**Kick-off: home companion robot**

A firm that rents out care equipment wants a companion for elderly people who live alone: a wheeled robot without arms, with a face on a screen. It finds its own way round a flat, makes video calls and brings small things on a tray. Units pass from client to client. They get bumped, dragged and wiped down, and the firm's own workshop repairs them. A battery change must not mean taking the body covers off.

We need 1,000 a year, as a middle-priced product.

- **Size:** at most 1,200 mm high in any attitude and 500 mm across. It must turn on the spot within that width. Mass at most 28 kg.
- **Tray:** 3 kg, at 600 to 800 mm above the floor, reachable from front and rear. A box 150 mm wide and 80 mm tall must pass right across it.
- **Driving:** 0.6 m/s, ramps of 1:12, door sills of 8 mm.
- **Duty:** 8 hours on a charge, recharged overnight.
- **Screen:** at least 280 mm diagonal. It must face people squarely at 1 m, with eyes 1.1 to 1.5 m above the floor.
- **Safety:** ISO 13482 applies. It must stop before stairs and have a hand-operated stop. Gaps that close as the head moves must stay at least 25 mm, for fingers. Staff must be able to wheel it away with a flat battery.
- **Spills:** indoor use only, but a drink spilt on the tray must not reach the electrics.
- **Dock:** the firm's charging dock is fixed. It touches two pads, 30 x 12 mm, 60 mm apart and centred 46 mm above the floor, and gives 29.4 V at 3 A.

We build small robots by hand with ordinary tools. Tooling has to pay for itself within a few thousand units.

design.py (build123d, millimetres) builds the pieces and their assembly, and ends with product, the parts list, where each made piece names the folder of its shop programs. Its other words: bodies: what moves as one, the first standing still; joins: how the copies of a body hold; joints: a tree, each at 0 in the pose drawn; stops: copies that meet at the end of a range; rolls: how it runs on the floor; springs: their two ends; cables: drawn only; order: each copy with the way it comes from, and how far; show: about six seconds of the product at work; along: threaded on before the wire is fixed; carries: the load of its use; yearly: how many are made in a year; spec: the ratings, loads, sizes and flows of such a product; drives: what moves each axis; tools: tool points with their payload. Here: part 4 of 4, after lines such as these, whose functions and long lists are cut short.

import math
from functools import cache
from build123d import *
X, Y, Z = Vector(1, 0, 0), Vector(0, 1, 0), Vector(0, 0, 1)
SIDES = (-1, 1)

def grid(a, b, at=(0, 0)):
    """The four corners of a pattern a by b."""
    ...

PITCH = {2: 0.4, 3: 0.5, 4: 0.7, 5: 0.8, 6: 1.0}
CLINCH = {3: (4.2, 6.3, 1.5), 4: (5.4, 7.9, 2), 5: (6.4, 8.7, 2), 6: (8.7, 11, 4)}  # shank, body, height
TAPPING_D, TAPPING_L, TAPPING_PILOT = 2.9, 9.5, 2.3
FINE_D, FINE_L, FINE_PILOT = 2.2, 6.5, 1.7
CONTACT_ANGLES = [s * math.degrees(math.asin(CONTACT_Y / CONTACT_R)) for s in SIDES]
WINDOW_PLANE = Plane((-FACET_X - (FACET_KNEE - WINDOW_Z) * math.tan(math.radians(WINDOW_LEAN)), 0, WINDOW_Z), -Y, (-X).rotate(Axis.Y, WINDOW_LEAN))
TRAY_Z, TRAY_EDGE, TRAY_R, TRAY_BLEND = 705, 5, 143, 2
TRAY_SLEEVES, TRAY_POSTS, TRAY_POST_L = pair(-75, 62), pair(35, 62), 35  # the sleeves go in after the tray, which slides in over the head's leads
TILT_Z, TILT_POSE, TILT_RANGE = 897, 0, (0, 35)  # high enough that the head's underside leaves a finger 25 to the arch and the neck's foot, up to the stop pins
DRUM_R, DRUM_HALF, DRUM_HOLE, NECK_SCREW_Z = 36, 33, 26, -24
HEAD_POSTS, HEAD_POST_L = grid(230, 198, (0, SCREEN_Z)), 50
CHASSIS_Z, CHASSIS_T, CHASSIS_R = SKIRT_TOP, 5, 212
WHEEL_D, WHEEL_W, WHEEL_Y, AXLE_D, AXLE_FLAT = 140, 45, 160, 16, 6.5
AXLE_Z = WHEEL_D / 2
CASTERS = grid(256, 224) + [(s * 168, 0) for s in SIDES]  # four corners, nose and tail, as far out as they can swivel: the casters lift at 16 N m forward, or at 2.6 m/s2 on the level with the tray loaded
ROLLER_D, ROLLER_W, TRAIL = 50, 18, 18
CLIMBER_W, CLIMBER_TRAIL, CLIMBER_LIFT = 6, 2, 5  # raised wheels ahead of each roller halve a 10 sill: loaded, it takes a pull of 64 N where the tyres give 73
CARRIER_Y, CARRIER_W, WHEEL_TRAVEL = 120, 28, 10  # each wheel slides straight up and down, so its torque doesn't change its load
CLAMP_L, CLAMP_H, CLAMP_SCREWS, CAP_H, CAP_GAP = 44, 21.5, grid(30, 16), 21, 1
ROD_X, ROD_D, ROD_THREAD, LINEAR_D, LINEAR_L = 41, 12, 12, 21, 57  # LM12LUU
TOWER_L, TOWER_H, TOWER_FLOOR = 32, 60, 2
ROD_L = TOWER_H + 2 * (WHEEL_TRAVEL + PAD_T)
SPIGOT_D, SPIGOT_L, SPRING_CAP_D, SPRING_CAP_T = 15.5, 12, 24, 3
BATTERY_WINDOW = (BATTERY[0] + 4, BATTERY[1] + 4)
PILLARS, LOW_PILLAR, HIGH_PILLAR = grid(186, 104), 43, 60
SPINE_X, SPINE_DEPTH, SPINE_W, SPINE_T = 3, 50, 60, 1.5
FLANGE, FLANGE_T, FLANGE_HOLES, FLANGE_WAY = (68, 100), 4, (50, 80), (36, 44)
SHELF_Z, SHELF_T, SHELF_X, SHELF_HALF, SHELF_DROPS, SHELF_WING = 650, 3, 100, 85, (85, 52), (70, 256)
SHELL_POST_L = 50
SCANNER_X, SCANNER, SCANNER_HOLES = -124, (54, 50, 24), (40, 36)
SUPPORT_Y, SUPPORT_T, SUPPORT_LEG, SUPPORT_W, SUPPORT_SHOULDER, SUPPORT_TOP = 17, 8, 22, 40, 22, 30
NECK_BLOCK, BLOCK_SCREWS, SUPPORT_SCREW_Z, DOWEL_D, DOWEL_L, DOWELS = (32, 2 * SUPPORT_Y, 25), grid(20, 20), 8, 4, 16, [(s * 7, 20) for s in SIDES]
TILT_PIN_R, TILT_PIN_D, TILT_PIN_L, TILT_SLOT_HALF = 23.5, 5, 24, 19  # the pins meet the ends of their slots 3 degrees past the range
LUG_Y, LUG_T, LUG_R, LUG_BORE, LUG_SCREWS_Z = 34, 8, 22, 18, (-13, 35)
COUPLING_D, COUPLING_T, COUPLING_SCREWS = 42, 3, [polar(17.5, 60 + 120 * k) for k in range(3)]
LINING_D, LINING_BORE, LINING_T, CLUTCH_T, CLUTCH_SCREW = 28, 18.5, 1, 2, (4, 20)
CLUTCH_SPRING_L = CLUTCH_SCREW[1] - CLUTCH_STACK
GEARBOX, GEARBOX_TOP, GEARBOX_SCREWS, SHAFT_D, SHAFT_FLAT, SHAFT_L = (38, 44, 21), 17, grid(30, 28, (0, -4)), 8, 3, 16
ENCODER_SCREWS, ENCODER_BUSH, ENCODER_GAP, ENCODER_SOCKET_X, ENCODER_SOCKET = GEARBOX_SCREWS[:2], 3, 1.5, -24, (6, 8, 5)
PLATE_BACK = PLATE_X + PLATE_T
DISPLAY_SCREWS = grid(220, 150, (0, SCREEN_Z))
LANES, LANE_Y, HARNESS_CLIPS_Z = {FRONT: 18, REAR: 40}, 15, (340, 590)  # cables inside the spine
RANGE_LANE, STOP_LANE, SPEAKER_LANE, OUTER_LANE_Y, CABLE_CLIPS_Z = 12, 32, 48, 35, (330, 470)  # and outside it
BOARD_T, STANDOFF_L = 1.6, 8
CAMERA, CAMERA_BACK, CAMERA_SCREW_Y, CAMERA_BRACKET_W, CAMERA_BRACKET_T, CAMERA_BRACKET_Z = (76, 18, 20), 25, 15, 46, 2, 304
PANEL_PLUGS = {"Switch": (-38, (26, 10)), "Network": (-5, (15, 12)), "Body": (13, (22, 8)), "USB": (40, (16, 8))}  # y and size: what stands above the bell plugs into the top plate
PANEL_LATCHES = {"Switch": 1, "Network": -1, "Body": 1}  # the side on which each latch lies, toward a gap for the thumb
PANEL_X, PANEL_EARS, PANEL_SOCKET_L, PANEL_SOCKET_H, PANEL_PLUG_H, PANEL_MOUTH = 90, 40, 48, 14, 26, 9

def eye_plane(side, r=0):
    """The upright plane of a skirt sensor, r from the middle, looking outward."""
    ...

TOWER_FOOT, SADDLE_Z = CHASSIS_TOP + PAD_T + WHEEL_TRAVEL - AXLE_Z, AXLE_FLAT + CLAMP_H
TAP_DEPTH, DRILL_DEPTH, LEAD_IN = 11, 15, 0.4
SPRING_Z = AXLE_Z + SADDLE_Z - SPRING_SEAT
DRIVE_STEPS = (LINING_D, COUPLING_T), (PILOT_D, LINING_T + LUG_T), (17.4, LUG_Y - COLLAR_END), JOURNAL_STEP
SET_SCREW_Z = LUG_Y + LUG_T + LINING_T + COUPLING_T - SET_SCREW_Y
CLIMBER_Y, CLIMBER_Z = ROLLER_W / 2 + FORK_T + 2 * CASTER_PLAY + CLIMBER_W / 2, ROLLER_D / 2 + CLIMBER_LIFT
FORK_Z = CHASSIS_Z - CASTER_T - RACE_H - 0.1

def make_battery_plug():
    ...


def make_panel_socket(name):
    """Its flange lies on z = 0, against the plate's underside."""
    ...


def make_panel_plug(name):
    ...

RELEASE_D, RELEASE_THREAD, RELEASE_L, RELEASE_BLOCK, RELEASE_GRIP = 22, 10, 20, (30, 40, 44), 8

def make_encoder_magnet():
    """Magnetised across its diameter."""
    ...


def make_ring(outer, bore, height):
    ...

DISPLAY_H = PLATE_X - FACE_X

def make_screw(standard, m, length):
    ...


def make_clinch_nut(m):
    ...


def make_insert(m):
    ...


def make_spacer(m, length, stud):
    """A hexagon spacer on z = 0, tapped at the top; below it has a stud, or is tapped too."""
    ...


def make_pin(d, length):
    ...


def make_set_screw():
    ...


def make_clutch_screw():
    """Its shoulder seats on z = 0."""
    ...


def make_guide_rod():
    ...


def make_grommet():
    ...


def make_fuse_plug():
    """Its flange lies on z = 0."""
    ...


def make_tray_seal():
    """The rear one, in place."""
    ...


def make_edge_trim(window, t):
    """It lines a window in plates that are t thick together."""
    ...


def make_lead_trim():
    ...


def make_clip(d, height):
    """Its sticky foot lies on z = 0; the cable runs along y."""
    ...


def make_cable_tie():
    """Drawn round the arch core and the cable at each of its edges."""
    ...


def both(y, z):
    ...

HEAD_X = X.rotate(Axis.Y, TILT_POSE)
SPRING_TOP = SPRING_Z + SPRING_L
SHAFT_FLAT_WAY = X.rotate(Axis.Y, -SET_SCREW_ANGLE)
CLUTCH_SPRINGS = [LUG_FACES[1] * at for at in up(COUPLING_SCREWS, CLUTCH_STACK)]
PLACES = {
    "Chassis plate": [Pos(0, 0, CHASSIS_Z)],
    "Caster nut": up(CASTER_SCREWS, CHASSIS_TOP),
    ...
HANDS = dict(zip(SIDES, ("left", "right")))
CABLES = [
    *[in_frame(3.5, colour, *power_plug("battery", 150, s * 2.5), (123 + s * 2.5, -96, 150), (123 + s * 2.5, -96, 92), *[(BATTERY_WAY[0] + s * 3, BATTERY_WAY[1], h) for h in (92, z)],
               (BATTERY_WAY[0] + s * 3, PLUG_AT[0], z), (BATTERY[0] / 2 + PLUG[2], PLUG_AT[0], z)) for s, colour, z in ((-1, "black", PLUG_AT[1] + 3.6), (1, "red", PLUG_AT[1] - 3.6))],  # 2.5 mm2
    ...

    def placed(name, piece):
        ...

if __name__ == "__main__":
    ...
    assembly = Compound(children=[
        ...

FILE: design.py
        *placed("Guide rod", make_guide_rod()),  # Guide rod
        *placed("Linear bearing", make_ring(LINEAR_D, ROD_D + 0.02, LINEAR_L)),  # Linear bearing
        *placed("Clutch lining", make_ring(LINING_D, LINING_BORE, LINING_T)),  # Clutch lining
        *placed("Support dowel", make_pin(DOWEL_D, DOWEL_L)),  # Support dowel
        *placed("Tilt stop pin", make_pin(TILT_PIN_D, TILT_PIN_L)),  # Tilt stop pin
        *placed("Grommet", make_grommet()),  # Grommet
        *placed("Fuse plug", make_fuse_plug()),  # Fuse plug
        *placed("Tray seal", make_tray_seal()),  # Tray seal
        *placed("Battery plug", make_battery_plug()),  # Battery plug
        *placed("Switch socket", make_panel_socket("Switch")),  # Switch socket
        *placed("Switch plug", make_panel_plug("Switch")),  # Switch plug
        *placed("Network socket", make_panel_socket("Network")),  # Network socket
        *placed("Network plug", make_panel_plug("Network")),  # Network plug
        *placed("Body socket", make_panel_socket("Body")),  # Body socket
        *placed("Body plug", make_panel_plug("Body")),  # Body plug
        *placed("USB socket", make_panel_socket("USB")),  # USB socket
        *placed("USB plug", make_panel_plug("USB")),  # USB plug
        *placed("Encoder magnet", make_encoder_magnet()),  # Encoder magnet
        *placed("Spine edge trim", make_edge_trim(FLANGE_WAY, SHELF_T + FLANGE_T)),  # Spine edge trim
        *placed("Battery edge trim", make_edge_trim(BATTERY_WINDOW, CHASSIS_T)),  # Battery edge trim
        *placed("Lead edge trim", make_lead_trim()),  # Lead edge trim
        *placed("Harness clip", make_clip(4, SPINE_W / 2 - SPINE_T - LANE_Y)),  # Harness clip
        *placed("Cable clip", make_clip(3, OUTER_LANE_Y - SPINE_W / 2)),  # Cable clip
        *placed("Brake lead clip", make_clip(5, OUTER_LANE_Y - SPINE_W / 2)),  # Brake lead clip
        *placed("Cable tie", make_cable_tie()),  # Cable tie
        *placed("Low pillar", make_spacer(6, LOW_PILLAR, 0)),  # Low pillar
        *placed("High pillar", make_spacer(6, HIGH_PILLAR, 10)),  # High pillar
        *placed("Tray post", make_spacer(4, TRAY_POST_L, 6)),  # Tray post
        *placed("Tray sleeve", make_ring(8, 4.3, TRAY_POST_L)),  # Tray sleeve
        *placed("Shell post", make_spacer(4, SHELL_POST_L, 6)),  # Shell post
        *placed("Head post", make_spacer(3, HEAD_POST_L, 6)),  # Head post
        *placed("Deck standoff", make_ring(CLINCH[3][0], 3, STANDOFF_L)),  # Deck standoff
        *placed("Head standoff", make_ring(CLINCH[3][0], 3, STANDOFF_L)),  # Head standoff
        *placed("Caster nut", make_clinch_nut(5)),  # Caster nut
        *placed("Cradle nut", make_clinch_nut(5)),  # Cradle nut
        *placed("Core nut", make_clinch_nut(5)),  # Core nut
        *placed("Skirt nut", make_clinch_nut(4)),  # Skirt nut
        *placed("Fan nut", make_clinch_nut(4)),  # Fan nut
        *placed("Bell nut", make_clinch_nut(4)),  # Bell nut
        *placed("Web nut", make_clinch_nut(4)),  # Web nut
        *placed("Shelf nut", make_clinch_nut(4)),  # Shelf nut
        *placed("Deck nut", make_clinch_nut(3)),  # Deck nut
        *placed("Speaker nut", make_clinch_nut(3)),  # Speaker nut
        *placed("Spine nut", make_clinch_nut(6)),  # Spine nut
        *placed("Hatch insert", make_insert(3)),  # Hatch insert
        *placed("Head insert", make_insert(3)),  # Head insert
        *placed("Tray insert", make_insert(4)),  # Tray insert
        *placed("Panel insert", make_insert(4)),  # Panel insert
        *placed("Shell insert", make_insert(4)),  # Shell insert
        *placed("Caster screw", make_screw("ISO7380", 5, 10)),  # Caster screw
        *placed("Cradle screw", make_screw("ISO7380", 5, 10)),  # Cradle screw
        *placed("Rod screw", make_screw("ISO7380", 6, 12)),  # Rod screw
        *placed("Pillar screw", make_screw("ISO7380", 6, 12)),  # Pillar screw
        *placed("Lug screw", make_screw("ISO7380", 4, 10)),  # Lug screw
        *placed("Axle screw", make_screw("ISO4762", 6, 35)),  # Axle screw
        *placed("Spring cap screw", make_screw("ISO7380", 6, 16)),  # Spring cap screw
        *placed("Spine screw", make_screw("ISO4762", 6, 12)),  # Spine screw
        *placed("Core screw", make_screw("ISO4762", 5, 10)),  # Core screw
        *placed("Sleeve screw", make_screw("ISO4762", 4, 45)),  # Sleeve screw
        *placed("Gearmotor screw", make_screw("ISO4762", 3, 14)),  # Gearmotor screw
        *placed("Coupling screw", make_screw("ISO4762", 3, 10)),  # Coupling screw
        *placed("Block screw", make_screw("ISO10642", 4, 12)),  # Block screw
        *placed("Support screw", make_screw("ISO10642", 5, 16)),  # Support screw
        *placed("Set screw", make_set_screw()),  # Set screw
        *placed("Clutch screw", make_clutch_screw()),  # Clutch screw
        *placed("Fan screw", make_screw("ISO7045", 4, 25)),  # Fan screw
        *placed("Skirt screw", make_screw("ISO7045", 4, 16)),  # Skirt screw
        *placed("Shell screw", make_screw("ISO7045", 4, 12)),  # Shell screw
        *placed("Bell screw", make_screw("ISO7045", 4, 10)),  # Bell screw
        *placed("Tray screw", make_screw("ISO7045", 4, 10)),  # Tray screw
        *placed("Rear panel screw", make_screw("ISO7045", 4, 10)),  # Rear panel screw
        *placed("Panel screw", make_screw("ISO7045", 4, 8)),  # Panel screw
        *placed("Web screw", make_screw("ISO7045", 4, 8)),  # Web screw
        *placed("Scanner screw", make_screw("ISO7045", 3, 8)),  # Scanner screw
        *placed("Socket screw", make_screw("ISO7045", 3, 8)),  # Socket screw
        *placed("Hatch screw", make_screw("ISO7045", 3, 8)),  # Hatch screw
        *placed("Speaker screw", make_screw("ISO7045", 3, 8)),  # Speaker screw
        *placed("Shroud screw", make_screw("ISO7045", 3, 8)),  # Shroud screw
        *placed("Back screw", make_screw("ISO7045", 3, 8)),  # Back screw
        *placed("Case screw", make_screw("ISO7045", 3, 6)),  # Case screw
        *placed("Board screw", make_screw("ISO7045", 3, 6)),  # Board screw
        *placed("Camera screw", make_screw("ISO7045", 3, 6)),  # Camera screw
        *placed("Head board screw", make_screw("ISO7045", 3, 6)),  # Head board screw
        *placed("Display screw", make_screw("ISO7045", 3, 6)),  # Display screw
        *placed("Encoder screw", make_screw("ISO7045", 3, 12)),  # Encoder screw
        *placed("Contact screw", make_screw("TAPPING", TAPPING_D, TAPPING_L)),  # Contact screw
        *placed("Cliff screw", make_screw("TAPPING", TAPPING_D, TAPPING_L)),  # Cliff screw
        *placed("Roof screw", make_screw("TAPPING", TAPPING_D, TAPPING_L)),  # Roof screw
        *placed("Visor screw", make_screw("TAPPING", FINE_D, FINE_L)),  # Visor screw
    ])


# ---------------------------------------------------------------- the product

def thread(m, at, way, length, male=False, pitch=None):
    return {"male": male, "d": m, "pitch": pitch or PITCH[m], "from": list(Vector(at)), "to": list(Vector(at) + way * length)}


def spacer_threads(m, length, stud):
    return [thread(m, Z * length, -Z, 2.5 * m), thread(m, Z * 0, -Z, stud, True) if stud else thread(m, Z * 0, Z, 2.5 * m)]


def copies(name, *numbers):
    return [f"{name}-{k}" for k in numbers or range(1, len(PLACES[name]) + 1)]


def every(*names):
    return [c for name in names for c in copies(name)]


def joined(these, to, how):
    """Each copy to one copy, or to its like-numbered copy of a piece."""
    return [[c, to if to[-1].isdigit() else f"{to}-{c.rpartition('-')[2]}", how] for c in these]


def put(these, way=None, travel=40):
    these = ([these] if these[0] == "@" else copies(these)) if isinstance(these, str) else these
    return {"put": these} if way is None else {"put": these, "from": list(way), "travel": travel}


def reach_in(these, way, clear, out):
    """What is brought in from the side and then driven or pushed home."""
    return {"put": these, "path": [list(way * clear), list(out)]}


def group(name, *steps):
    return {"group": name, "steps": list(steps)}


WHITE, PEACH, BLACK, POWDER, ZINC = "#f4f7f9 plastic", "#f3d2ac plastic", "black plastic", "dark grey paint", "zinc steel"
STEEL, STRONG, SHEET, BILLET, BAR = "mild steel S235", "structural steel S355", "aluminium 5052-H32", "aluminium 6061-T6", "free-cutting steel 11SMnPb30"
HUB_MOTOR = "brushless hub motor 24 V 100 W, 140 x 45 tyre, with Hall sensors and 4096 count encoder"
CASTER = "step-climbing swivel castor 50 mm, soft tread, ball race, with two raised lead wheels"
GEARMOTOR = "worm gear motor 24 V 6 W, 600:1, self-locking, with a 22 mm spigot"
CONNECTORS = {"Switch": "Mini-Fit, 12 poles, 9 A", "Network": "RJ45", "Body": "Micro-Fit, 14 poles, 5 A", "USB": "USB-A"}

MADE = {
    "Skirt band": dict(material="ABS", finish=PEACH),
    "Bottom pan": dict(material="ABS", finish="grey plastic"),
    "Battery hatch": dict(material="ABS", finish="grey plastic"),
    "Bell cover": dict(material="ABS", finish=WHITE),
    "Sonar bezel": dict(material="ABS", finish=WHITE),
    "Recess roof": dict(material="ABS", finish=WHITE),
    "Front shell": dict(material="ABS", finish=WHITE),
    "Rear shell": dict(material="ABS", finish=WHITE),
    "Depth window": dict(material="acrylic", finish=BLACK),
    "Front chest panel": dict(material="ABS", finish=WHITE),
    "Rear chest panel": dict(material="ABS", finish=WHITE),
    "Heart badge": dict(material="ABS", finish="#d8c6b0 plastic"),
    "Tray": dict(material="ABS", finish=PEACH),
    "Tray lid": dict(material="ABS", finish=PEACH),
    "Arch liner": dict(material="ABS", finish=PEACH),
    "Neck shroud": dict(material="ABS", finish=WHITE),
    "Head housing": dict(material="ABS", finish=PEACH),
    "Head bezel": dict(material="acrylic", finish=WHITE),
    "Head back": dict(material="ABS", finish=PEACH),
    "Camera visor": dict(material="PC", finish=BLACK),
    "Cheek seat": dict(material="ABS", finish=PEACH),
    "Cheek button": dict(material="PC", finish="#e58c7c plastic"),
    "Chassis plate": dict(material=STRONG, finish=POWDER),
    "Battery cradle": dict(material=STEEL, finish=POWDER),
    "Guide bridge": dict(material=STEEL, finish=ZINC),
    "Electronics deck": dict(material=SHEET, finish="aluminium"),
    "Top plate": dict(material=STEEL, finish=POWDER),
    "Spine": dict(material=STEEL, finish=POWDER),
    "Spine flange": dict(material=STEEL, finish=POWDER),
    "Shelf": dict(material=SHEET, finish="aluminium"),
    "Arch core": dict(material=STRONG, finish=ZINC),
    "Camera bracket": dict(material=SHEET, finish="aluminium"),
    "Charge contact": dict(material="brass C260", finish="nickel"),
    "Head plate": dict(material=SHEET, finish="aluminium"),
    "Stop pad": dict(material="rubber NR", finish="black rubber"),
    "Battery foam": dict(material="foam", finish="black rubber"),
    "Scanner gasket": dict(material="foam", finish="black rubber"),  # closed-cell EPDM
    "Wheel carrier": dict(material=BILLET, finish="aluminium", threads=[thread(6, (x, y, AXLE_FLAT), Z, CLAMP_H) for x, y in CLAMP_SCREWS]),
    "Axle cap": dict(material=BILLET, finish="aluminium"),
    "Neck support": dict(material=BILLET, finish="aluminium", threads=[thread(3, (0, NECK_SCREW_Z, 0), Z, SUPPORT_T)]),
    "Neck block": dict(material=BILLET, finish="aluminium", threads=[*[thread(4, at, Z, TAP_DEPTH) for at in BLOCK_SCREWS], *[thread(5, (0, s * SUPPORT_Y, SUPPORT_SCREW_Z), Y * -s, TAP_DEPTH) for s in SIDES]]),
    "Head lug": dict(material=BILLET, finish="aluminium", threads=[*[thread(3, at, Z, LUG_T) for at in COUPLING_SCREWS], *[thread(4, (PLATE_BACK, z, LUG_T / 2), X, TAP_DEPTH) for z in LUG_SCREWS_Z]]),
    "Spring cap": dict(material=BILLET, finish="aluminium", threads=[thread(6, Z * 0, Z, SPRING_CAP_T + SPIGOT_L)]),
    "Wheel spring": dict(material="spring steel", finish="blackened steel"),
    "Drive coupling": dict(material=BAR, finish=ZINC, threads=[thread(4, (SHAFT_FLAT, 0, SET_SCREW_Z), X, DRIVE_STEPS[2][0] / 2 - SHAFT_FLAT)]),
    "Cable coupling": dict(material=BAR, finish=ZINC),
    "Clutch plate": dict(material=STEEL, finish=ZINC),
    "Clutch spring": dict(material="spring steel", finish="blackened steel"),
    "Power board": dict(material="FR4", finish="green plastic"),
    "Motion board": dict(material="FR4", finish="green plastic"),
    "Microphone board": dict(material="FR4", finish="green plastic"),
}
BOUGHT = {
    "Hub motor stator": dict(bought=HUB_MOTOR, grams=1100, finish="steel"),
    "Hub motor rotor": dict(bought=HUB_MOTOR, grams=750, finish="black paint"),
    "Tyre": dict(bought=HUB_MOTOR, grams=240, finish="black rubber"),
    "Caster plate": dict(bought=CASTER, grams=85, finish=ZINC),
    "Caster fork": dict(bought=CASTER, grams=58, finish=ZINC),
    "Caster roller": dict(bought=CASTER, grams=40, finish="grey plastic"),
    "Climbing wheel": dict(bought=CASTER, grams=12, finish="grey plastic"),
    "Battery": dict(bought="lithium-ion battery pack 25.2 V 12 Ah with protection board and thermistor", grams=2200, finish="#2a5caa plastic"),
    "Motor driver": dict(bought="dual brushless servo driver 20 to 36 V, 2 x 10 A peak, CAN, with terminals for the phases", grams=300, finish="black paint"),
    "Navigation computer": dict(bought="fanless navigation computer 12 V 10 W with audio amplifier", grams=350, finish="aluminium"),
    "Fan": dict(bought="fan 60 x 15, 5 V 1 W", grams=35, finish=BLACK),
    "Laser scanner": dict(bought="laser scanner 270 degrees, 5 V 2 W, USB", grams=130, finish=BLACK, threads=[thread(3, at, Z, 8) for at in grid(*SCANNER_HOLES)]),
    "Depth camera": dict(bought="structured-light depth camera 5 V 2 W, USB", grams=45, finish=BLACK, threads=[thread(3, at, Z, 8) for at in both(CAMERA_SCREW_Y, 0)]),
    "Ultrasonic sensor": dict(bought="ultrasonic sensor 40 kHz, two 16 mm transducers, 5 V", grams=10, finish=BLACK),
    "Side sensor": dict(bought="infrared proximity sensor 5 V", grams=4, finish=BLACK),
    "Cliff sensor": dict(bought="infrared cliff sensor 5 V", grams=5, finish=BLACK),
    "Dock receiver": dict(bought="infrared receiver sensor 38 kHz 5 V", grams=3, finish=BLACK),
    "Range sensor": dict(bought="infrared range sensor 5 V", grams=8, finish=BLACK),
    "Speaker": dict(bought="boxed speaker 4 ohm 3 W", grams=40, finish=BLACK),
    "Main switch": dict(bought="SWITCH rocker"),
    "Stop button": dict(bought="emergency stop switch 16 mm, latching, two NC contacts, 30 V 3 A", grams=25, finish="red plastic", threads=[thread(16, Z * 0, -Z, 12, True, 1)]),
    "Stop button nut": dict(bought="panel nut M16 x 1", grams=2, finish=BLACK, threads=[thread(16, Z * 0, Z, 4, False, 1)]),
    "Release switch": dict(bought="rotary selector head 22 mm, two latched positions, IP65", grams=20, finish=BLACK, threads=[thread(RELEASE_D, Z * 0, -Z, RELEASE_THREAD, True, 1)]),
    "Release switch nut": dict(bought="panel nut M22 x 1", grams=3, finish=BLACK, threads=[thread(RELEASE_D, Z * 0, Z, 4, False, 1)]),
    "Release contacts": dict(bought="switch block for a 22 mm selector, six NC contacts, 30 V 10 A", grams=55, finish="grey plastic"),
    "Tilt gearmotor": dict(bought=GEARMOTOR, grams=170, finish=ZINC, threads=[thread(3, at, -Z, 8) for at in GEARBOX_SCREWS]),
    "Tilt shaft": dict(bought=GEARMOTOR, grams=30, finish="steel"),
    "Tilt encoder": dict(bought="side-shaft magnetic angle sensor module, 12 bit absolute, 5 V", grams=4, finish="green plastic", threads=[thread(3, at, Z, ENCODER_BUSH + BOARD_T) for at in ENCODER_SCREWS]),
    "Bearing outer ring": dict(bought="BEARING 6802"),
    "Bearing inner ring": dict(bought="BEARING 6802"),
    "Touch display": dict(bought="touch display 13 inch, 5 V 5 W", grams=450, finish="#6c88bc plastic", threads=[thread(3, (*at, DISPLAY_H), -Z, 6) for at in DISPLAY_SCREWS]),
    "Head computer": dict(bought="tablet-class computer module with radio and differential audio inputs, 5 V 5 W", grams=90, finish="dark grey paint"),
    "Face camera": dict(bought="camera module 5 V, USB", grams=4, finish=BLACK),
    "Microphone": dict(bought="electret microphone in a 13 mm rubber boot", grams=2, finish="black rubber"),
    "Touch module": dict(bought="capacitive touch sensor module, lit, 5 V", grams=2, finish=WHITE),
    "Antenna": dict(bought="self-adhesive antenna 2.4 and 5 GHz", grams=1, finish=BLACK),
    "Guide rod": dict(bought="hardened and ground linear shaft 12 g6 x 92, tapped M6 at both ends", grams=76, finish="steel", material="hardened shaft steel",
                      threads=[thread(6, Z * 0, Z, ROD_THREAD), thread(6, Z * ROD_L, -Z, ROD_THREAD)]),
    "Linear bearing": dict(bought="linear ball bushing LM12LUU, 12 x 21 x 57", grams=80, finish="steel"),
    "Clutch lining": dict(bought="friction washer 28 x 18.5 x 1, moulded lining, friction 0.35", grams=0.7, finish=BLACK, material="phenolic laminate"),
    "Support dowel": dict(bought="ISO2338 4x16"),
    "Tilt stop pin": dict(bought="ISO2338 5x24"),
    "Grommet": dict(bought="rubber grommet 14 x 18", grams=1, finish="black rubber", material="rubber"),
    "Fuse plug": dict(bought="rubber blind grommet for a 40 mm hole", grams=5, finish="black rubber", material="rubber"),
    "Tray seal": dict(bought="self-adhesive closed-cell EPDM foam strip 8 x 4, 305 long", grams=1, finish="black rubber", material="foam"),
    "Battery plug": dict(bought="XT60I plug, 30 A, with a signal pin", grams=7, finish="yellow plastic"),
    **{f"{name} socket": dict(bought=f"panel socket {kind}", grams=10, finish=BLACK, threads=[thread(3, at, -Z, 8) for at in both(PANEL_EARS / 2, 0)]) for name, kind in CONNECTORS.items()},
    **{f"{name} plug": dict(bought=f"plug {kind}", grams=5, finish="grey plastic", material="PA6") for name, kind in CONNECTORS.items()},
    "Encoder magnet": dict(bought="ring magnet 24 x 17 x 3, NdFeB, magnetised across its diameter", grams=5, finish="chrome"),
    "Spine edge trim": dict(bought="rubber edge trim for 7 mm plate", grams=3, finish="black rubber", material="rubber"),
    "Battery edge trim": dict(bought="rubber edge trim for 5 mm plate, 510 long", grams=6, finish="black rubber", material="rubber"),
    "Lead edge trim": dict(bought="self-adhesive rubber edge trim for 5 mm plate, 56 long", grams=0.7, finish="black rubber", material="rubber"),
    "Harness clip": dict(bought="self-adhesive stand-off clip for cables of 3 to 4 mm", grams=0.6, finish=WHITE, material="PA6"),
    "Cable clip": dict(bought="self-adhesive clip for cables of 2.5 to 3 mm", grams=0.4, finish=WHITE, material="PA6"),
    "Brake lead clip": dict(bought="self-adhesive clip for cables of 5 mm", grams=0.5, finish=WHITE, material="PA6"),
    "Cable tie": dict(bought="cable tie 3.6 x 140", grams=0.5, finish=BLACK, material="PA6"),
    "Low pillar": dict(bought="hexagon spacer M6 x 43, steel, female-female", grams=23, finish=ZINC, material=STEEL, threads=spacer_threads(6, LOW_PILLAR, 0)),
    "High pillar": dict(bought="hexagon spacer M6 x 60, steel, male-female", grams=40, finish=ZINC, material=STEEL, threads=spacer_threads(6, HIGH_PILLAR, 10)),
    "Tray post": dict(bought="hexagon spacer M4 x 35, steel, male-female", grams=11, finish=ZINC, material=STEEL, threads=spacer_threads(4, TRAY_POST_L, 6)),
    "Tray sleeve": dict(bought="round spacer 8 x 4.3 x 35, steel", grams=10, finish=ZINC, material=STEEL),
    "Shell post": dict(bought="hexagon spacer M4 x 50, steel, male-female", grams=16, finish=ZINC, material=STEEL, threads=spacer_threads(4, SHELL_POST_L, 6)),
    "Head post": dict(bought="hexagon spacer M3 x 50, steel, male-female", grams=10, finish=ZINC, material=STEEL, threads=spacer_threads(3, HEAD_POST_L, 6)),
    "Deck standoff": dict(bought="STANDOFF M3x8"),
    "Head standoff": dict(bought="STANDOFF M3x8"),
    "Caster nut": dict(bought="CLINCH M5"),
    "Cradle nut": dict(bought="CLINCH M5"),
    "Core nut": dict(bought="CLINCH M5"),
    "Skirt nut": dict(bought="CLINCH M4"),
    "Fan nut": dict(bought="CLINCH M4"),
    "Bell nut": dict(bought="CLINCH M4"),
    "Web nut": dict(bought="CLINCH M4"),
    "Shelf nut": dict(bought="CLINCH M4"),
    "Deck nut": dict(bought="CLINCH M3"),
    "Speaker nut": dict(bought="CLINCH M3"),
    "Spine nut": dict(bought="CLINCH M6"),
    "Hatch insert": dict(bought="INSERT M3x5"),
    "Head insert": dict(bought="INSERT M3x5"),
    "Tray insert": dict(bought="INSERT M4x6"),
    "Panel insert": dict(bought="INSERT M4x6"),
    "Shell insert": dict(bought="INSERT M4x6"),
    "Caster screw": dict(bought="ISO7380 M5x10"),
    "Cradle screw": dict(bought="ISO7380 M5x10"),
    "Rod screw": dict(bought="ISO7380 M6x12"),
    "Pillar screw": dict(bought="ISO7380 M6x12"),
    "Lug screw": dict(bought="ISO7380 M4x10"),
    "Axle screw": dict(bought="ISO4762 M6x35"),
    "Spring cap screw": dict(bought="ISO7380 M6x16"),
    "Spine screw": dict(bought="ISO4762 M6x12"),
    "Core screw": dict(bought="ISO4762 M5x10"),
    "Sleeve screw": dict(bought="ISO4762 M4x45"),
    "Gearmotor screw": dict(bought="ISO4762 M3x14"),
    "Coupling screw": dict(bought="ISO4762 M3x10"),
    "Block screw": dict(bought="ISO10642 M4x12"),
    "Support screw": dict(bought="ISO10642 M5x16"),
    "Set screw": dict(bought="ISO4026 M4x5"),
    "Clutch screw": dict(bought="shoulder screw 4 x 20, M3", grams=3, finish="blackened steel", threads=[thread(3, Z * 0, -Z, 7, True)]),
    "Fan screw": dict(bought="ISO7045 M4x25"),
    "Skirt screw": dict(bought="ISO7045 M4x16"),
    "Shell screw": dict(bought="ISO7045 M4x12"),
    "Bell screw": dict(bought="ISO7045 M4x10"),
    "Tray screw": dict(bought="ISO7045 M4x10"),
    "Rear panel screw": dict(bought="ISO7045 M4x10"),
    "Panel screw": dict(bought="ISO7045 M4x8"),
    "Web screw": dict(bought="ISO7045 M4x8"),
    "Scanner screw": dict(bought="ISO7045 M3x8"),
    "Socket screw": dict(bought="ISO7045 M3x8"),
    "Hatch screw": dict(bought="ISO7045 M3x8"),
    "Speaker screw": dict(bought="ISO7045 M3x8"),
    "Shroud screw": dict(bought="ISO7045 M3x8"),
    "Back screw": dict(bought="ISO7045 M3x8"),
    "Case screw": dict(bought="ISO7045 M3x6"),
    "Board screw": dict(bought="ISO7045 M3x6"),
    "Camera screw": dict(bought="ISO7045 M3x6"),
    "Head board screw": dict(bought="ISO7045 M3x6"),
    "Display screw": dict(bought="ISO7045 M3x6"),
    "Encoder screw": dict(bought="ISO7045 M3x12"),
    "Contact screw": dict(bought="TAPPING 2.9x9.5"),
    "Cliff screw": dict(bought="TAPPING 2.9x9.5"),
    "Roof screw": dict(bought="TAPPING 2.9x9.5"),
    "Visor screw": dict(bought="TAPPING 2.2x6.5"),
}

HEAD_PIECES = ("Tilt shaft", "Encoder magnet", "Bearing inner ring", "Cable coupling", "Drive coupling", "Coupling screw", "Head lug", "Head plate", "Lug screw", "Head standoff", "Microphone board",
               "Head computer", "Head board screw", "Touch display", "Display screw", "Head housing", "Head bezel", "Head back", "Head insert", "Head post", "Back screw",
               "Camera visor", "Face camera", "Visor screw", "Microphone", "Cheek seat", "Touch module", "Cheek button", "Antenna",
               "Tilt stop pin", "Set screw", "Clutch lining", "Clutch plate", "Clutch spring", "Clutch screw")
NUMBERED_SIDES = [(k, s, HANDS[s]) for k, s in enumerate(SIDES, 1)]
NUMBERED_CASTERS = list(enumerate(CASTERS, 1))


def axle_screws(k):
    return copies("Axle screw", *range(4 * k - 3, 4 * k + 1))


def climbing_wheels(k):
    return copies("Climbing wheel", 2 * k - 1, 2 * k)


def hub_motor(k):
    return [f"Hub motor stator-{k}", f"Hub motor rotor-{k}", f"Tyre-{k}"]


def caster_steps(*numbers):
    return [*[put([f"Caster plate-{k}", f"Caster fork-{k}", f"Caster roller-{k}", *climbing_wheels(k)], -Z) for k in numbers],
            put(copies("Caster screw", *(n for k in numbers for n in range(4 * k - 3, 4 * k + 1))), -Z, 70)]


def wheel_steps(k, s, hand):
    """Each wheel is built up with its rods, which its bearings set parallel, before the rods are screwed to the chassis."""
    return [
        group(f"{hand} bridge", put(copies("Guide bridge", k)), put(copies("Spring cap", k), -Z), put(copies("Spring cap screw", k), Z)),
        group(f"{hand} drive", put(copies("Wheel carrier", k)), put(copies("Linear bearing", k, k + 2), Z, 70), put(hub_motor(k), -Z), put(copies("Axle cap", k), -Z), put(axle_screws(k), -Z),
              put(copies("Guide rod", k, k + 2), Z, 100), put(copies("Stop pad", k, k + 2), -Z), put(copies("Stop pad", k + 4, k + 6), Z), put(copies("Wheel spring", k), Z, 70),
              put(f"@{hand} bridge", Z), put(copies("Rod screw", k + 4, k + 6), Z)),
        put(f"@{hand} drive", Z, 120), put(copies("Rod screw", k, k + 2), -Z, 70)]


def support_steps(k, s, hand):
    return [group(f"{hand} support", put(copies("Neck support", k)), put([f"Bearing outer ring-{k}", f"Bearing inner ring-{k}"], Y * s))]


ORDER = [
    put("Chassis plate"), put(every("Caster nut", "Cradle nut", "Skirt nut", "Grommet", "Battery edge trim", "Lead edge trim"), Z), put("Fan nut", -Z),
    *caster_steps(1, 2, 3, 4, 5),
    *[step for side in NUMBERED_SIDES for step in wheel_steps(*side)],
    put("Fan", Z), put("Fan screw", Z), put("Low pillar", Z), put(copies("Pillar screw", 1, 2, 3, 4), -Z),
    group("deck", put("Electronics deck"), put(every("Deck standoff", "Deck nut", "Battery foam"), -Z),
          put(every("Motor driver", "Navigation computer", "Power board", "Motion board"), Z), put(every("Case screw", "Board screw"), Z)),
    put("@deck", Z, 80), put("High pillar", Z, 60),
    group("spine foot", put(copies("Spine flange", 1)), put(copies("Spine nut", 1, 2, 3, 4), Z)),
    group("spine head", put(copies("Spine flange", 2)), put(copies("Spine nut", 5, 6, 7, 8), -Z)),
    group("spine", put("Spine"), put("@spine foot", -Z), put("@spine head", Z), put(every("Web nut", "Harness clip", "Cable clip", "Brake lead clip"), X, 60)),
    group("top", put("Top plate"), put(every("Bell nut", *(f"{name} socket" for name in PANEL_PLUGS)), -Z), put(every("Laser scanner", "Socket screw"), Z), put("Scanner screw", -Z), put("Scanner gasket", Z, 50),
          put("@spine", Z, 60), put(copies("Spine screw", 1, 2, 3, 4), -Z)),
    put("@top", Z), put(copies("Pillar screw", 5, 6, 7, 8), Z),
    group("skirt", put("Skirt band"), *[put(copies("Side sensor", k), -eye_plane(s).z_dir) for k, s, _ in NUMBERED_SIDES],
          put("Dock receiver", -X), *[put(copies("Charge contact", k), X.rotate(Axis.Z, a)) for k, a in enumerate(CONTACT_ANGLES, 1)], put("Contact screw", -Z)),

    put("@skirt", -Z, 120), *caster_steps(6),  # the tail caster swings under the dock receiver
    group("pan", put("Bottom pan"), put("Hatch insert", -Z), put("Cliff sensor", Z), put("Cliff screw", Z)),
    put("@pan", -Z, 80), put("Skirt screw", -Z, 60),
    group("bell", put("Bell cover"), put("Fuse plug", Z), *[put(copies(name, k), X * -s) for name in ("Sonar bezel", "Ultrasonic sensor") for k, s, _ in NUMBERED_SIDES]),
    put("@bell", Z, 600), put("Bell screw", Z), put("Recess roof", Z), put("Roof screw", Z),
    group("depth camera", put("Camera bracket"), put("Depth camera", WINDOW_PLANE.z_dir), put("Camera screw", -WINDOW_PLANE.z_dir)),
    put("@depth camera", -X), put("Web screw", -X),
    group("shelf", put("Shelf"), put(every("Speaker nut", "Shelf nut"), -X), put("Speaker", X), put("Speaker screw", X)),
    put("@shelf", Z, 100), put(copies("Spine screw", 5, 6, 7, 8) + copies("Spine edge trim"), Z),
    *[step for side in NUMBERED_SIDES for step in support_steps(*side)],
    group("encoder side", put("@left support"), put("Tilt encoder", -Y), put("Encoder screw", Y)),
    group("tilt unit", put("Neck block"), put(copies("Support dowel", 1, 2), -Y), put(copies("Support dowel", 3, 4), Y), put("@right support", Y), put(copies("Support screw", 2), Y),
          put(every("Tilt gearmotor", "Tilt shaft"), -Y), put("Gearmotor screw", Y), put("@encoder side", -Y), put(copies("Support screw", 1), -Y)),
    group("arch", put("Arch core"), put("Core nut", Z, 20), put("@tilt unit", Z), put("Block screw", -Z)),
    put("@arch", Z), put("Core screw", -Z), {"put": copies("Cable tie"), "in_place": "tied"}, reach_in(every(*(f"{name} plug" for name in PANEL_PLUGS)), Z, 40, X * 200),
    group("tray", put("Tray"), put("Tray insert", -Z), put("Tray post", -Z), put("Arch liner", Z), *[put(copies("Tray seal", k), X * s) for k, s, _ in NUMBERED_SIDES]),
    put("@tray", X, 260), *[reach_in(copies("Tray screw", k), -Z, 20, Y * s * 260) for k, s, _ in NUMBERED_SIDES],
    put("Tray sleeve", -X, 80), *[reach_in(copies("Sleeve screw", k), -Z, 50, Y * s * 260) for k, s, _ in NUMBERED_SIDES],
    group("front", put("Front chest panel"), put(copies("Panel insert", 1, 2, 3, 4) + copies("Range sensor"), X, 60), put("Heart badge", -X), put("Front shell", X),
          put(copies("Panel screw", 1, 2) + copies("Shell insert"), X), put("Shell post", X), put("Depth window", WINDOW_PLANE.z_dir)),
    put("@front", -X, 240), put(copies("Panel screw", 3, 4), X, 330),
    group("rear", put("Rear chest panel"), put(copies("Panel insert", 5, 6), -X), put(every("Stop button", "Release switch"), X), put(every("Stop button nut", "Release switch nut"), -X),
          put("Release contacts", -X), put("Rear shell", -X), put(copies("Panel screw", 5, 6), -X), put("Main switch", X)),
    put("@rear", X, 240), put(every("Shell screw", "Rear panel screw"), X, 80), put("Tray lid", Z, 20),
    *[put(copies(name, k), Y * s) for name in ("Neck shroud", "Shroud screw") for k, s, _ in NUMBERED_SIDES],
    group("left lug", put(copies("Head lug", 1)), put(copies("Tilt stop pin", 1), Y), put("Cable coupling", -Y), put("Coupling screw", -Y), put("Encoder magnet", Y)),
    group("clutch plate", put("Clutch plate"), put(copies("Clutch lining", 2), -Y)),
    group("right lug", put(copies("Head lug", 2)), put(copies("Tilt stop pin", 2), -Y), put(copies("Clutch lining", 1), Y), put("Drive coupling", Y), put("@clutch plate", Y),
          put("Clutch spring", Y), put("Clutch screw", Y)),
    put("@left lug", -Y), put("@right lug", Y), put("Set screw", SHAFT_FLAT_WAY.rotate(Axis.Y, TILT_POSE)),
    group("head frame", put("Head plate"), put("Head standoff", -HEAD_X), put(every("Microphone board", "Head computer"), HEAD_X), put("Head board screw", HEAD_X)),
    put("@head frame", -HEAD_X, 80), put("Lug screw", -HEAD_X), put("Touch display", -HEAD_X), put("Display screw", HEAD_X),  # the lugs are tightened where their bearings hold them
    group("visor", put("Camera visor"), put("Face camera", HEAD_X), put("Visor screw", HEAD_X)),
    group("face", put("Head housing"), put(every("Head insert", "Microphone"), HEAD_X, 80), *[put(copies("Antenna", k), Y * -s) for k, s, _ in NUMBERED_SIDES],
          put("Head bezel", -HEAD_X), put("@visor", -HEAD_X), put("Cheek seat", -HEAD_X), put("Touch module", -HEAD_X), put("Cheek button", -HEAD_X)),
    put("@face", -HEAD_X, 100), put("Head post", HEAD_X, 80), put("Head back", HEAD_X, 60), put("Back screw", HEAD_X),
    group("battery", put("Battery cradle"), put("Battery", Z)),
    put("@battery", -Z, 120), put("Cradle screw", -Z, 60), reach_in(copies("Battery plug"), X, 8, Z * -80), put("Battery hatch", -Z), put("Hatch screw", -Z),
]

product = {
    "name": "Home companion service robot",
    "yearly": 1000,
    "pieces": {**{name: dict(folder=name.lower().replace(" ", "_"), **entry) for name, entry in MADE.items()}, **BOUGHT},
    "bodies": {
        "frame": ["Chassis plate-1"],
        "head": every(*HEAD_PIECES),
        **{f"{hand} carrier": [f"Wheel carrier-{k}", f"Axle cap-{k}", f"Hub motor stator-{k}", *copies("Linear bearing", k, k + 2), *axle_screws(k)] for k, s, hand in NUMBERED_SIDES},
        **{f"{hand} wheel": hub_motor(k)[1:] for k, s, hand in NUMBERED_SIDES},
        **{f"fork {k}": [f"Caster fork-{k}"] for k, _ in NUMBERED_CASTERS},
        **{f"roller {k}": [f"Caster roller-{k}"] for k, _ in NUMBERED_CASTERS},
        **{f"climbers {k}": climbing_wheels(k) for k, _ in NUMBERED_CASTERS},
    },
    "joins": [
        *joined(every("Caster nut", "Cradle nut", "Skirt nut", "Fan nut"), "Chassis plate-1", "press"),
        *joined(every("Deck nut", "Deck standoff"), "Electronics deck-1", "press"),
        *joined(copies("Bell nut"), "Top plate-1", "press"),
        *joined(copies("Spine nut", 1, 2, 3, 4), "Spine flange-1", "press"),
        *joined(copies("Spine nut", 5, 6, 7, 8), "Spine flange-2", "press"),
        *joined(every("Speaker nut", "Shelf nut"), "Shelf-1", "press"),
        *joined(copies("Web nut"), "Spine-1", "press"),
        *joined(copies("Core nut"), "Arch core-1", "press"),
        *joined(copies("Head standoff"), "Head plate-1", "press"),
        # the knurled brass inserts are melted into their bosses, not pressed cold
        *joined(copies("Hatch insert"), "Bottom pan-1", "press"),
        *joined(copies("Tray insert"), "Tray-1", "press"),
        *joined(copies("Shell insert"), "Front shell-1", "press"),
        *joined(copies("Panel insert", 1, 2, 3, 4), "Front chest panel-1", "press"),
        *joined(copies("Panel insert", 5, 6), "Rear chest panel-1", "press"),
        *joined(copies("Head insert"), "Head housing-1", "press"),
        *joined(copies("Linear bearing", 1, 3), "Wheel carrier-1", "glue"),  # retaining compound
        *joined(copies("Linear bearing", 2, 4), "Wheel carrier-2", "glue"),
        *[[pad, rod, "press"] for pad, rod in zip(copies("Stop pad"), 2 * copies("Guide rod"))],
        *joined(copies("Support dowel"), "Neck block-1", "press"),
        *joined(copies("Tilt stop pin"), "Head lug", "press"),
        ["Clutch lining-1", "Head lug-2", "glue"],
        ["Clutch lining-2", "Clutch plate-1", "glue"],
        *joined(copies("Bearing outer ring"), "Neck support", "press"),
        ["Battery plug-1", "Battery-1", "press"],  # held by its sprung contacts and pulled by hand
        *[[f"{name} plug-1", f"{name} socket-1", "snap" if name in PANEL_LATCHES else "press"] for name in PANEL_PLUGS],  # their contacts and keys are left undrawn
        *joined(every("Harness clip", "Cable clip", "Brake lead clip"), "Spine-1", "glue"),  # self-adhesive
        *joined(copies("Lead edge trim"), "Chassis plate-1", "glue"),
        *joined(copies("Cable tie"), "Arch core-1", "tie"),
        *joined(copies("Spine flange"), "Spine-1", "weld"),  # MIG fillets
        ["Main switch-1", "Rear shell-1", "snap"],  # its spring wings are left undrawn
        ["Release contacts-1", "Release switch-1", "press"],  # its locking lever is left undrawn
        ["Tray lid-1", "Tray-1", "rests"],
        ["Arch liner-1", "Tray-1", "glue"],
        *joined(copies("Tray seal"), "Tray-1", "glue"),  # self-adhesive
        ["Fuse plug-1", "Bell cover-1", "press"],
        ["Battery foam-1", "Electronics deck-1", "glue"],
        ["Encoder magnet-1", "Cable coupling-1", "glue"],
        ["Depth window-1", "Front shell-1", "glue"],
        *joined(every("Side sensor", "Dock receiver"), "Skirt band-1", "glue"),
        *joined(copies("Sonar bezel"), "Bell cover-1", "glue"),
        *joined(copies("Ultrasonic sensor"), "Sonar bezel", "glue"),
        *joined(every("Heart badge", "Range sensor"), "Front chest panel-1", "glue"),
        *joined(every("Head bezel", "Camera visor", "Cheek seat", "Microphone", "Antenna"), "Head housing-1", "glue"),
        *joined(every("Touch module", "Cheek button"), "Cheek seat", "glue"),
    ],
    "joints": [
        {"name": "head tilt", "type": "hinge", "on": "frame", "moves": "head", "at": [0, 0, TILT_Z], "axis": [0, 1, 0], "range": [a - TILT_POSE for a in TILT_RANGE]},
        *[{"name": f"{hand} suspension", "type": "slide", "on": "frame", "moves": f"{hand} carrier", "at": [0, s * CARRIER_Y, AXLE_Z + TOWER_FOOT + TOWER_H / 2], "axis": [0, 0, 1], "range": [-WHEEL_TRAVEL, WHEEL_TRAVEL]}
          for k, s, hand in NUMBERED_SIDES],  # each wheel rides 10 up over a sill, which the robot takes loaded at 0.1 m/s or from rest, and 10 down into a dip
        *[{"name": f"{hand} wheel", "type": "hinge", "on": f"{hand} carrier", "moves": f"{hand} wheel", "at": [0, s * WHEEL_Y, AXLE_Z], "axis": [0, 1, 0]} for k, s, hand in NUMBERED_SIDES],
        *[{"name": f"caster swivel {k}", "type": "hinge", "on": "frame", "moves": f"fork {k}", "at": [x, y, FORK_Z], "axis": [0, 0, 1]} for k, (x, y) in NUMBERED_CASTERS],
        *[{"name": f"caster roller {k}", "type": "hinge", "on": f"fork {k}", "moves": f"roller {k}", "at": [x + TRAIL, y, ROLLER_D / 2], "axis": [0, 1, 0]} for k, (x, y) in NUMBERED_CASTERS],
        *[{"name": f"caster climbers {k}", "type": "hinge", "on": f"fork {k}", "moves": f"climbers {k}", "at": [x + CLIMBER_TRAIL, y, CLIMBER_Z], "axis": [0, 1, 0]} for k, (x, y) in NUMBERED_CASTERS],
    ],
    "stops": [{"joint": f"{hand} suspension", "at": way * WHEEL_TRAVEL, "between": [f"Wheel carrier-{k}", f"Stop pad-{k + 2 + 2 * way}"]} for k, s, hand in NUMBERED_SIDES for way in SIDES],
    "springs": [
        *[{"copy": f"Wheel spring-{k}", "from": [f"{hand} carrier", [0, s * CARRIER_Y, SPRING_Z]], "to": ["frame", [0, s * CARRIER_Y, SPRING_TOP]]} for k, s, hand in NUMBERED_SIDES],
        *[{"copy": c, "from": ["head", list(at.position)], "to": ["head", list((at * Pos(0, 0, CLUTCH_SPRING_L)).position)]} for c, at in zip(copies("Clutch spring"), CLUTCH_SPRINGS)],
    ],
    "drives": [
        *[{"joint": f"{hand} wheel", "by": hub_motor(k)[:2], "rated": 2, "peak": 5, "speed": 490} for k, s, hand in NUMBERED_SIDES],  # 0.6 m/s
        {"joint": "head tilt", "by": ["Tilt gearmotor-1", "Tilt shaft-1"], "rated": 1.5, "peak": 2.5, "speed": 30},
    ],
    "rolls": {"along": [-1, 0, 0], "wheels": [[f"{hand} wheel", f"Tyre-{k}"] for k, s, hand in NUMBERED_SIDES] + [[f"caster roller {k}", f"Caster roller-{k}"] for k, _ in NUMBERED_CASTERS]},
    "tools": [{"on": "Tray-1", "at": [-30, 0, TRAY_Z], "payload_kg": 3}],
    "carries": [{"on": ["Tray-1"], "newtons": 30}],
    "cables": CABLES,
    "order": ORDER,
    "show": [
        {"move": {"roll": 450}, "seconds": 1.8},
        {"move": {"head tilt": 33}, "seconds": 1.4},
        {"move": {"head tilt": 13}, "seconds": 0.7},
        {"move": {"head tilt": 27}, "seconds": 0.5},
        {"move": {"roll": 0, "head tilt": 0}, "seconds": 1.8},
    ],
    "spec": {"grams": 22000, "size": [440, 440, 1086], "volts": 25.2, "watts": 35, "run_hours": 8},
}
